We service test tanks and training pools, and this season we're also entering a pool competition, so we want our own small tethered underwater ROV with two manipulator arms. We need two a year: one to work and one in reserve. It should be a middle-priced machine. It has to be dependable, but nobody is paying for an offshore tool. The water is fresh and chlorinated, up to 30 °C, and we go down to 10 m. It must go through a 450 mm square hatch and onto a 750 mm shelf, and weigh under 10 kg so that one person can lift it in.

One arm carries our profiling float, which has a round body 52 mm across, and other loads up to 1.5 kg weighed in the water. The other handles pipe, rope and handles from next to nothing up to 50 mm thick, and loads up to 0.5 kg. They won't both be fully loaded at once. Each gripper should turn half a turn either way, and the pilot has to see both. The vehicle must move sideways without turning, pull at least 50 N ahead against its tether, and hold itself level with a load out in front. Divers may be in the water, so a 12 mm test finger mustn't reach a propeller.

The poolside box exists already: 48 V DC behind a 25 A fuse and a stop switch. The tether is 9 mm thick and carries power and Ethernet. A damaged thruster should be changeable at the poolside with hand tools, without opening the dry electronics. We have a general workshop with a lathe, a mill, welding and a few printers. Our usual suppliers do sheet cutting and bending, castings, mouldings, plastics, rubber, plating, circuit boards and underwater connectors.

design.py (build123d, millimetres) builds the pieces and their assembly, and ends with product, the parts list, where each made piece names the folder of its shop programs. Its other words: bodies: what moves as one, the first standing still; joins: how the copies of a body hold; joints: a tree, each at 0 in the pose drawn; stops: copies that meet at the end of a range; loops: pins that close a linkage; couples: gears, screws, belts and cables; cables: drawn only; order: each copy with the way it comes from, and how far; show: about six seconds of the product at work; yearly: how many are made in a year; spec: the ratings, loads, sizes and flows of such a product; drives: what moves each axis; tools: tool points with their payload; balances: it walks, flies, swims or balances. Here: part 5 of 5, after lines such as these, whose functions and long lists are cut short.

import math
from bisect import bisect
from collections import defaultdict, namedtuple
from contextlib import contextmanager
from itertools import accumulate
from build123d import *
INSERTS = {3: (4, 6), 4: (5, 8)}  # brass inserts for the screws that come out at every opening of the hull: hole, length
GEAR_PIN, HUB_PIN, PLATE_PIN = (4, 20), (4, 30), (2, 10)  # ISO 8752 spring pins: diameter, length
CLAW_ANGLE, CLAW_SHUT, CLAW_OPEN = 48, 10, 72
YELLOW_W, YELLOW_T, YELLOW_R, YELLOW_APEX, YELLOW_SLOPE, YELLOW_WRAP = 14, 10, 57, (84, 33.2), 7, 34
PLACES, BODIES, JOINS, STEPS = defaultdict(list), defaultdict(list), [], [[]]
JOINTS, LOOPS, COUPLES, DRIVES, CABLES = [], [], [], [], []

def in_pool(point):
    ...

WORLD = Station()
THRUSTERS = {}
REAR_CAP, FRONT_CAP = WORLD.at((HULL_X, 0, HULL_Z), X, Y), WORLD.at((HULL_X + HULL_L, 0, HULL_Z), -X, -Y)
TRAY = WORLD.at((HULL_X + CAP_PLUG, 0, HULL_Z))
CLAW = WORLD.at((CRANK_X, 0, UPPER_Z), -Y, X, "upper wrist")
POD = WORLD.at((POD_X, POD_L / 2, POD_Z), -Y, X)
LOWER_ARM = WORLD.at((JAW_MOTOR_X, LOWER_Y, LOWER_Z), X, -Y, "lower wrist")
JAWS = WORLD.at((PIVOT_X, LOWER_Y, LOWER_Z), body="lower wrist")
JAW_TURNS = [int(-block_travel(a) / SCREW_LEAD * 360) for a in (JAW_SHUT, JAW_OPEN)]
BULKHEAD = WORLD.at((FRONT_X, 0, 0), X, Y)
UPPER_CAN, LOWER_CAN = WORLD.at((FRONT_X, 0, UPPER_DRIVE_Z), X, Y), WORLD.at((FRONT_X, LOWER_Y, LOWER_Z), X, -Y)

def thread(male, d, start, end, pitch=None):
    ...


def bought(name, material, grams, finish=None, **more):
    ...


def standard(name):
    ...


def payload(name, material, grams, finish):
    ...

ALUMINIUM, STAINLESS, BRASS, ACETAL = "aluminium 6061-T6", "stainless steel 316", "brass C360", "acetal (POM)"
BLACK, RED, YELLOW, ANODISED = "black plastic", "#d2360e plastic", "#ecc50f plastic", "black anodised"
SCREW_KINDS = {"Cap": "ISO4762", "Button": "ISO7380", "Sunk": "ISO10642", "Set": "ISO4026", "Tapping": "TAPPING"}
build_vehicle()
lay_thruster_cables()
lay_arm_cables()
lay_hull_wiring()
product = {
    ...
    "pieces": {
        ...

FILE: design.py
        "Circlip 12": bought("shaft circlip DIN 471 12 x 1, groove 11.5 x 1.1", "spring steel", 0.5, "blackened steel", flexible=True),
        "Circlip 10": bought("shaft circlip DIN 471 10 x 1, groove 9.6 x 1.1", "spring steel", 0.4, "blackened steel", flexible=True),
        "Bore clip 26": bought("bore circlip DIN 472 26 x 1.2, groove 27.2 x 1.3", "spring steel", 1.6, "blackened steel", flexible=True),
        "Hull O-ring": {"bought": "ORING 109x2.5"},
        "Wrist O-ring": {"bought": "ORING 35x2"},
        "Jaw O-ring": {"bought": "ORING 29.5x1.5"},
        "Camera O-ring": {"bought": "ORING 45x2"},
        "Wire sleeve": bought("insulating sleeve 3.5 x 2.7, silicone grommet", "silicone", 0.1, "black rubber"),
        "Finger sleeve": bought("silicone tube 11 x 14, 60 Shore A, yellow, cut to 66", "silicone", 4.4, "#ecc50f rubber"),
        "Steel tie": bought("stainless cable tie 12 x 0.4", STAINLESS, 7, flexible=True),
        "Servo spacer": bought("aluminium round spacer M3 x 19, plain, outside 6", ALUMINIUM, 1, "aluminium"),
        "Standoff": standard("STANDOFF M2.5x8"),
        "Link pin": bought("centre-grooved pin ISO 8742 4 x 18", STAINLESS, 1.8, "stainless steel"),
        "Drive pin": bought("centre-grooved pin ISO 8742 3 x 16", STAINLESS, 0.9, "stainless steel"),
        **{f"Spring pin {d}x{length}": bought(f"slotted spring pin ISO 8752 {d} x {length}, heavy duty, stainless", STAINLESS, round(0.0036 * d * d * length, 1), "stainless steel")
           for d, length in (PLATE_PIN, GEAR_PIN, HUB_PIN)},
        "Washer M3": standard("ISO7089 M3"),
        **{f"Insert M{size}x{length}": {"bought": f"INSERT M{size}x{length}"} for size, (_, length) in INSERTS.items()},
        "Lock nut M3": standard("ISO10511 M3"),
        "Lock nut M4": standard("ISO10511 M4"),
        "Lock nut M6": standard("ISO7040 M6"),

        "Sealing screw M3x40": bought("sealing socket screw M3 x 40, O-ring under the head", STAINLESS, 2.3, threads=[thread(True, 3, (0, 0, -40), (0, 0, -22))]),
        **{name: standard(f"{SCREW_KINDS[name.split()[0]]} {name.split()[-1]}") for name in PLACES if name.split()[0] in SCREW_KINDS and " screw " in name},
        "Float body": payload("body", "PVC", 420, "#14237a plastic"),
        "Float collar": payload("collar", ALUMINIUM, 45, "aluminium"),
        "Float stack": payload("instruments", "ABS", 90, BLACK),
        "Float upper tube": payload("upper tube", "acrylic", 45, "clear"),
        "Float cone": payload("cone", ALUMINIUM, 40, "aluminium"),
        "Float lower tube": payload("lower tube", "acrylic", 40, "#b9dcea plastic"),
        "Float syringe": payload("syringe", "PC", 20, "#b9dcea plastic"),
    },
    # Screws that end in metal have a locking patch; those that pass through have lock nuts.
    "bodies": BODIES,
    "joins": JOINS,
    "joints": JOINTS,
    "loops": LOOPS,
    "couples": COUPLES,
    "stops": [{"joint": "jaw screw", "at": JAW_TURNS[1], "between": ["Travelling block-1", "Jaw head-1"]}],
    "drives": DRIVES,
    "tools": [{"on": "Finger pad-1", "at": in_pool(CLAW.point(85, 0)), "payload_kg": 0.5}, {"on": "Yellow finger-1", "at": in_pool(JAWS.point(YELLOW_APEX[0], 0)), "payload_kg": 1.5}],
    "balances": True,
    # Rails: 48 V, 13 A rated and 20 A at the peak, from the surface box (25 A fuse and stop switch; it cuts every drive) by the tether to both converters.
    #     A 470 uF capacitor across the large converter's input terminals damps the tether's inductance for both.
    #   12 V, 83 A from the large converter to the power board, for the thrusters alone: 44 A rated, 66 A with all seven at their peak.
    #     The converter reports its volts, current and heat to the control board by a PMBus lead, and the controller brings a peak back to rated after 10 s.
    #   12 V, 8.3 A from the logic converter to the control board, which takes 6.7 A with every motor at its limit; no thruster can pull this rail down.
    #   7.4 V, 3 A (claw servo), 5 V, 3 A (computer and camera 1.2 A, tilt servo 0.7 A) and 3.3 V (logic, encoders, depth sensor) from the control board.
    # Thrusters: 6.3 A rated and 9.4 A peak each, from their own 15 A fuse and 20 A controller, by a three-core cable.
    # Wrist motors and jaw motor: one H-bridge each on the control board, which limits them to 1.3 A (6 N m) and 0.66 A (0.38 N m).
    #   The wrists' six-core cables bring their encoders; a ferroelectric memory keeps their counts, and the zero marks prove them before a dive.
    #   The controller sets the jaw bridge's limit and reads its shunt: it cuts off a grip, or the run to the stop, after 0.2 s at 0.45 A, and frees it with 0.66 A.
    # Every cable but the tether passes its cap by a sealed socket, with a wet plug outside and a dry one inside. Each kind of circuit has its own key and
    #   number of poles: thrusters 3, wrists 6, jaw 2, claw 4 (one spare), camera 8 (one for the screen). Only like can be swapped with like.
    # Claw servo: supply and pulses from the control board by its own cable, through a 50 milliohm shunt. On a grip the controller takes the commanded angle
    #   back until the current is 0.9 A (0.8 N m, 2 W in the winding); after 0.5 s above that, it switches the 7.4 V regulator off and starts again from there.
    # Camera and tilt servo: one seven-core cable, which parts at its dry plug. Four cores go to the computer's USB jack; three go to the control board's
    #   tilt socket, for the servo's pulses and its own 5 V behind a resetting fuse.
    # Depth sensor: I2C lead to the control board. Computer: Ethernet in the tether; supply and serial link from the control board.
    # The signal leads inside the hull and the camera's lead have several cores, and are drawn as one each
    "cables": CABLES,
    "order": STEPS[0],
    "show": [
        {"move": {**{f"{name} propeller": 720 for name in THRUSTERS}, "camera tilt": -45}, "seconds": 1.2},
        {"move": {"lower wrist": 25, "camera tilt": 0}, "seconds": 0.8},
        {"move": {"claw": CLAW_OPEN - CLAW_ANGLE, "upper wrist": 90, "lower wrist": 0}, "seconds": 1.2},
        {"move": {"claw": CLAW_SHUT - CLAW_ANGLE, "jaw screw": 1100}, "seconds": 1.4},
        {"move": {**{f"{name} propeller": 1440 for name in THRUSTERS}, "claw": 0, "upper wrist": 0, "jaw screw": 0}, "seconds": 1.4},
    ],
    "spec": {
        "grams": 9000,  # an estimate: the vehicle weighs what it displaces, about 8.4 kg, and it holds a float of 0.8 kg
        "volts": 48,
        "watts": 930,  # with every drive at its peak
        "ip": 68,
    },
}
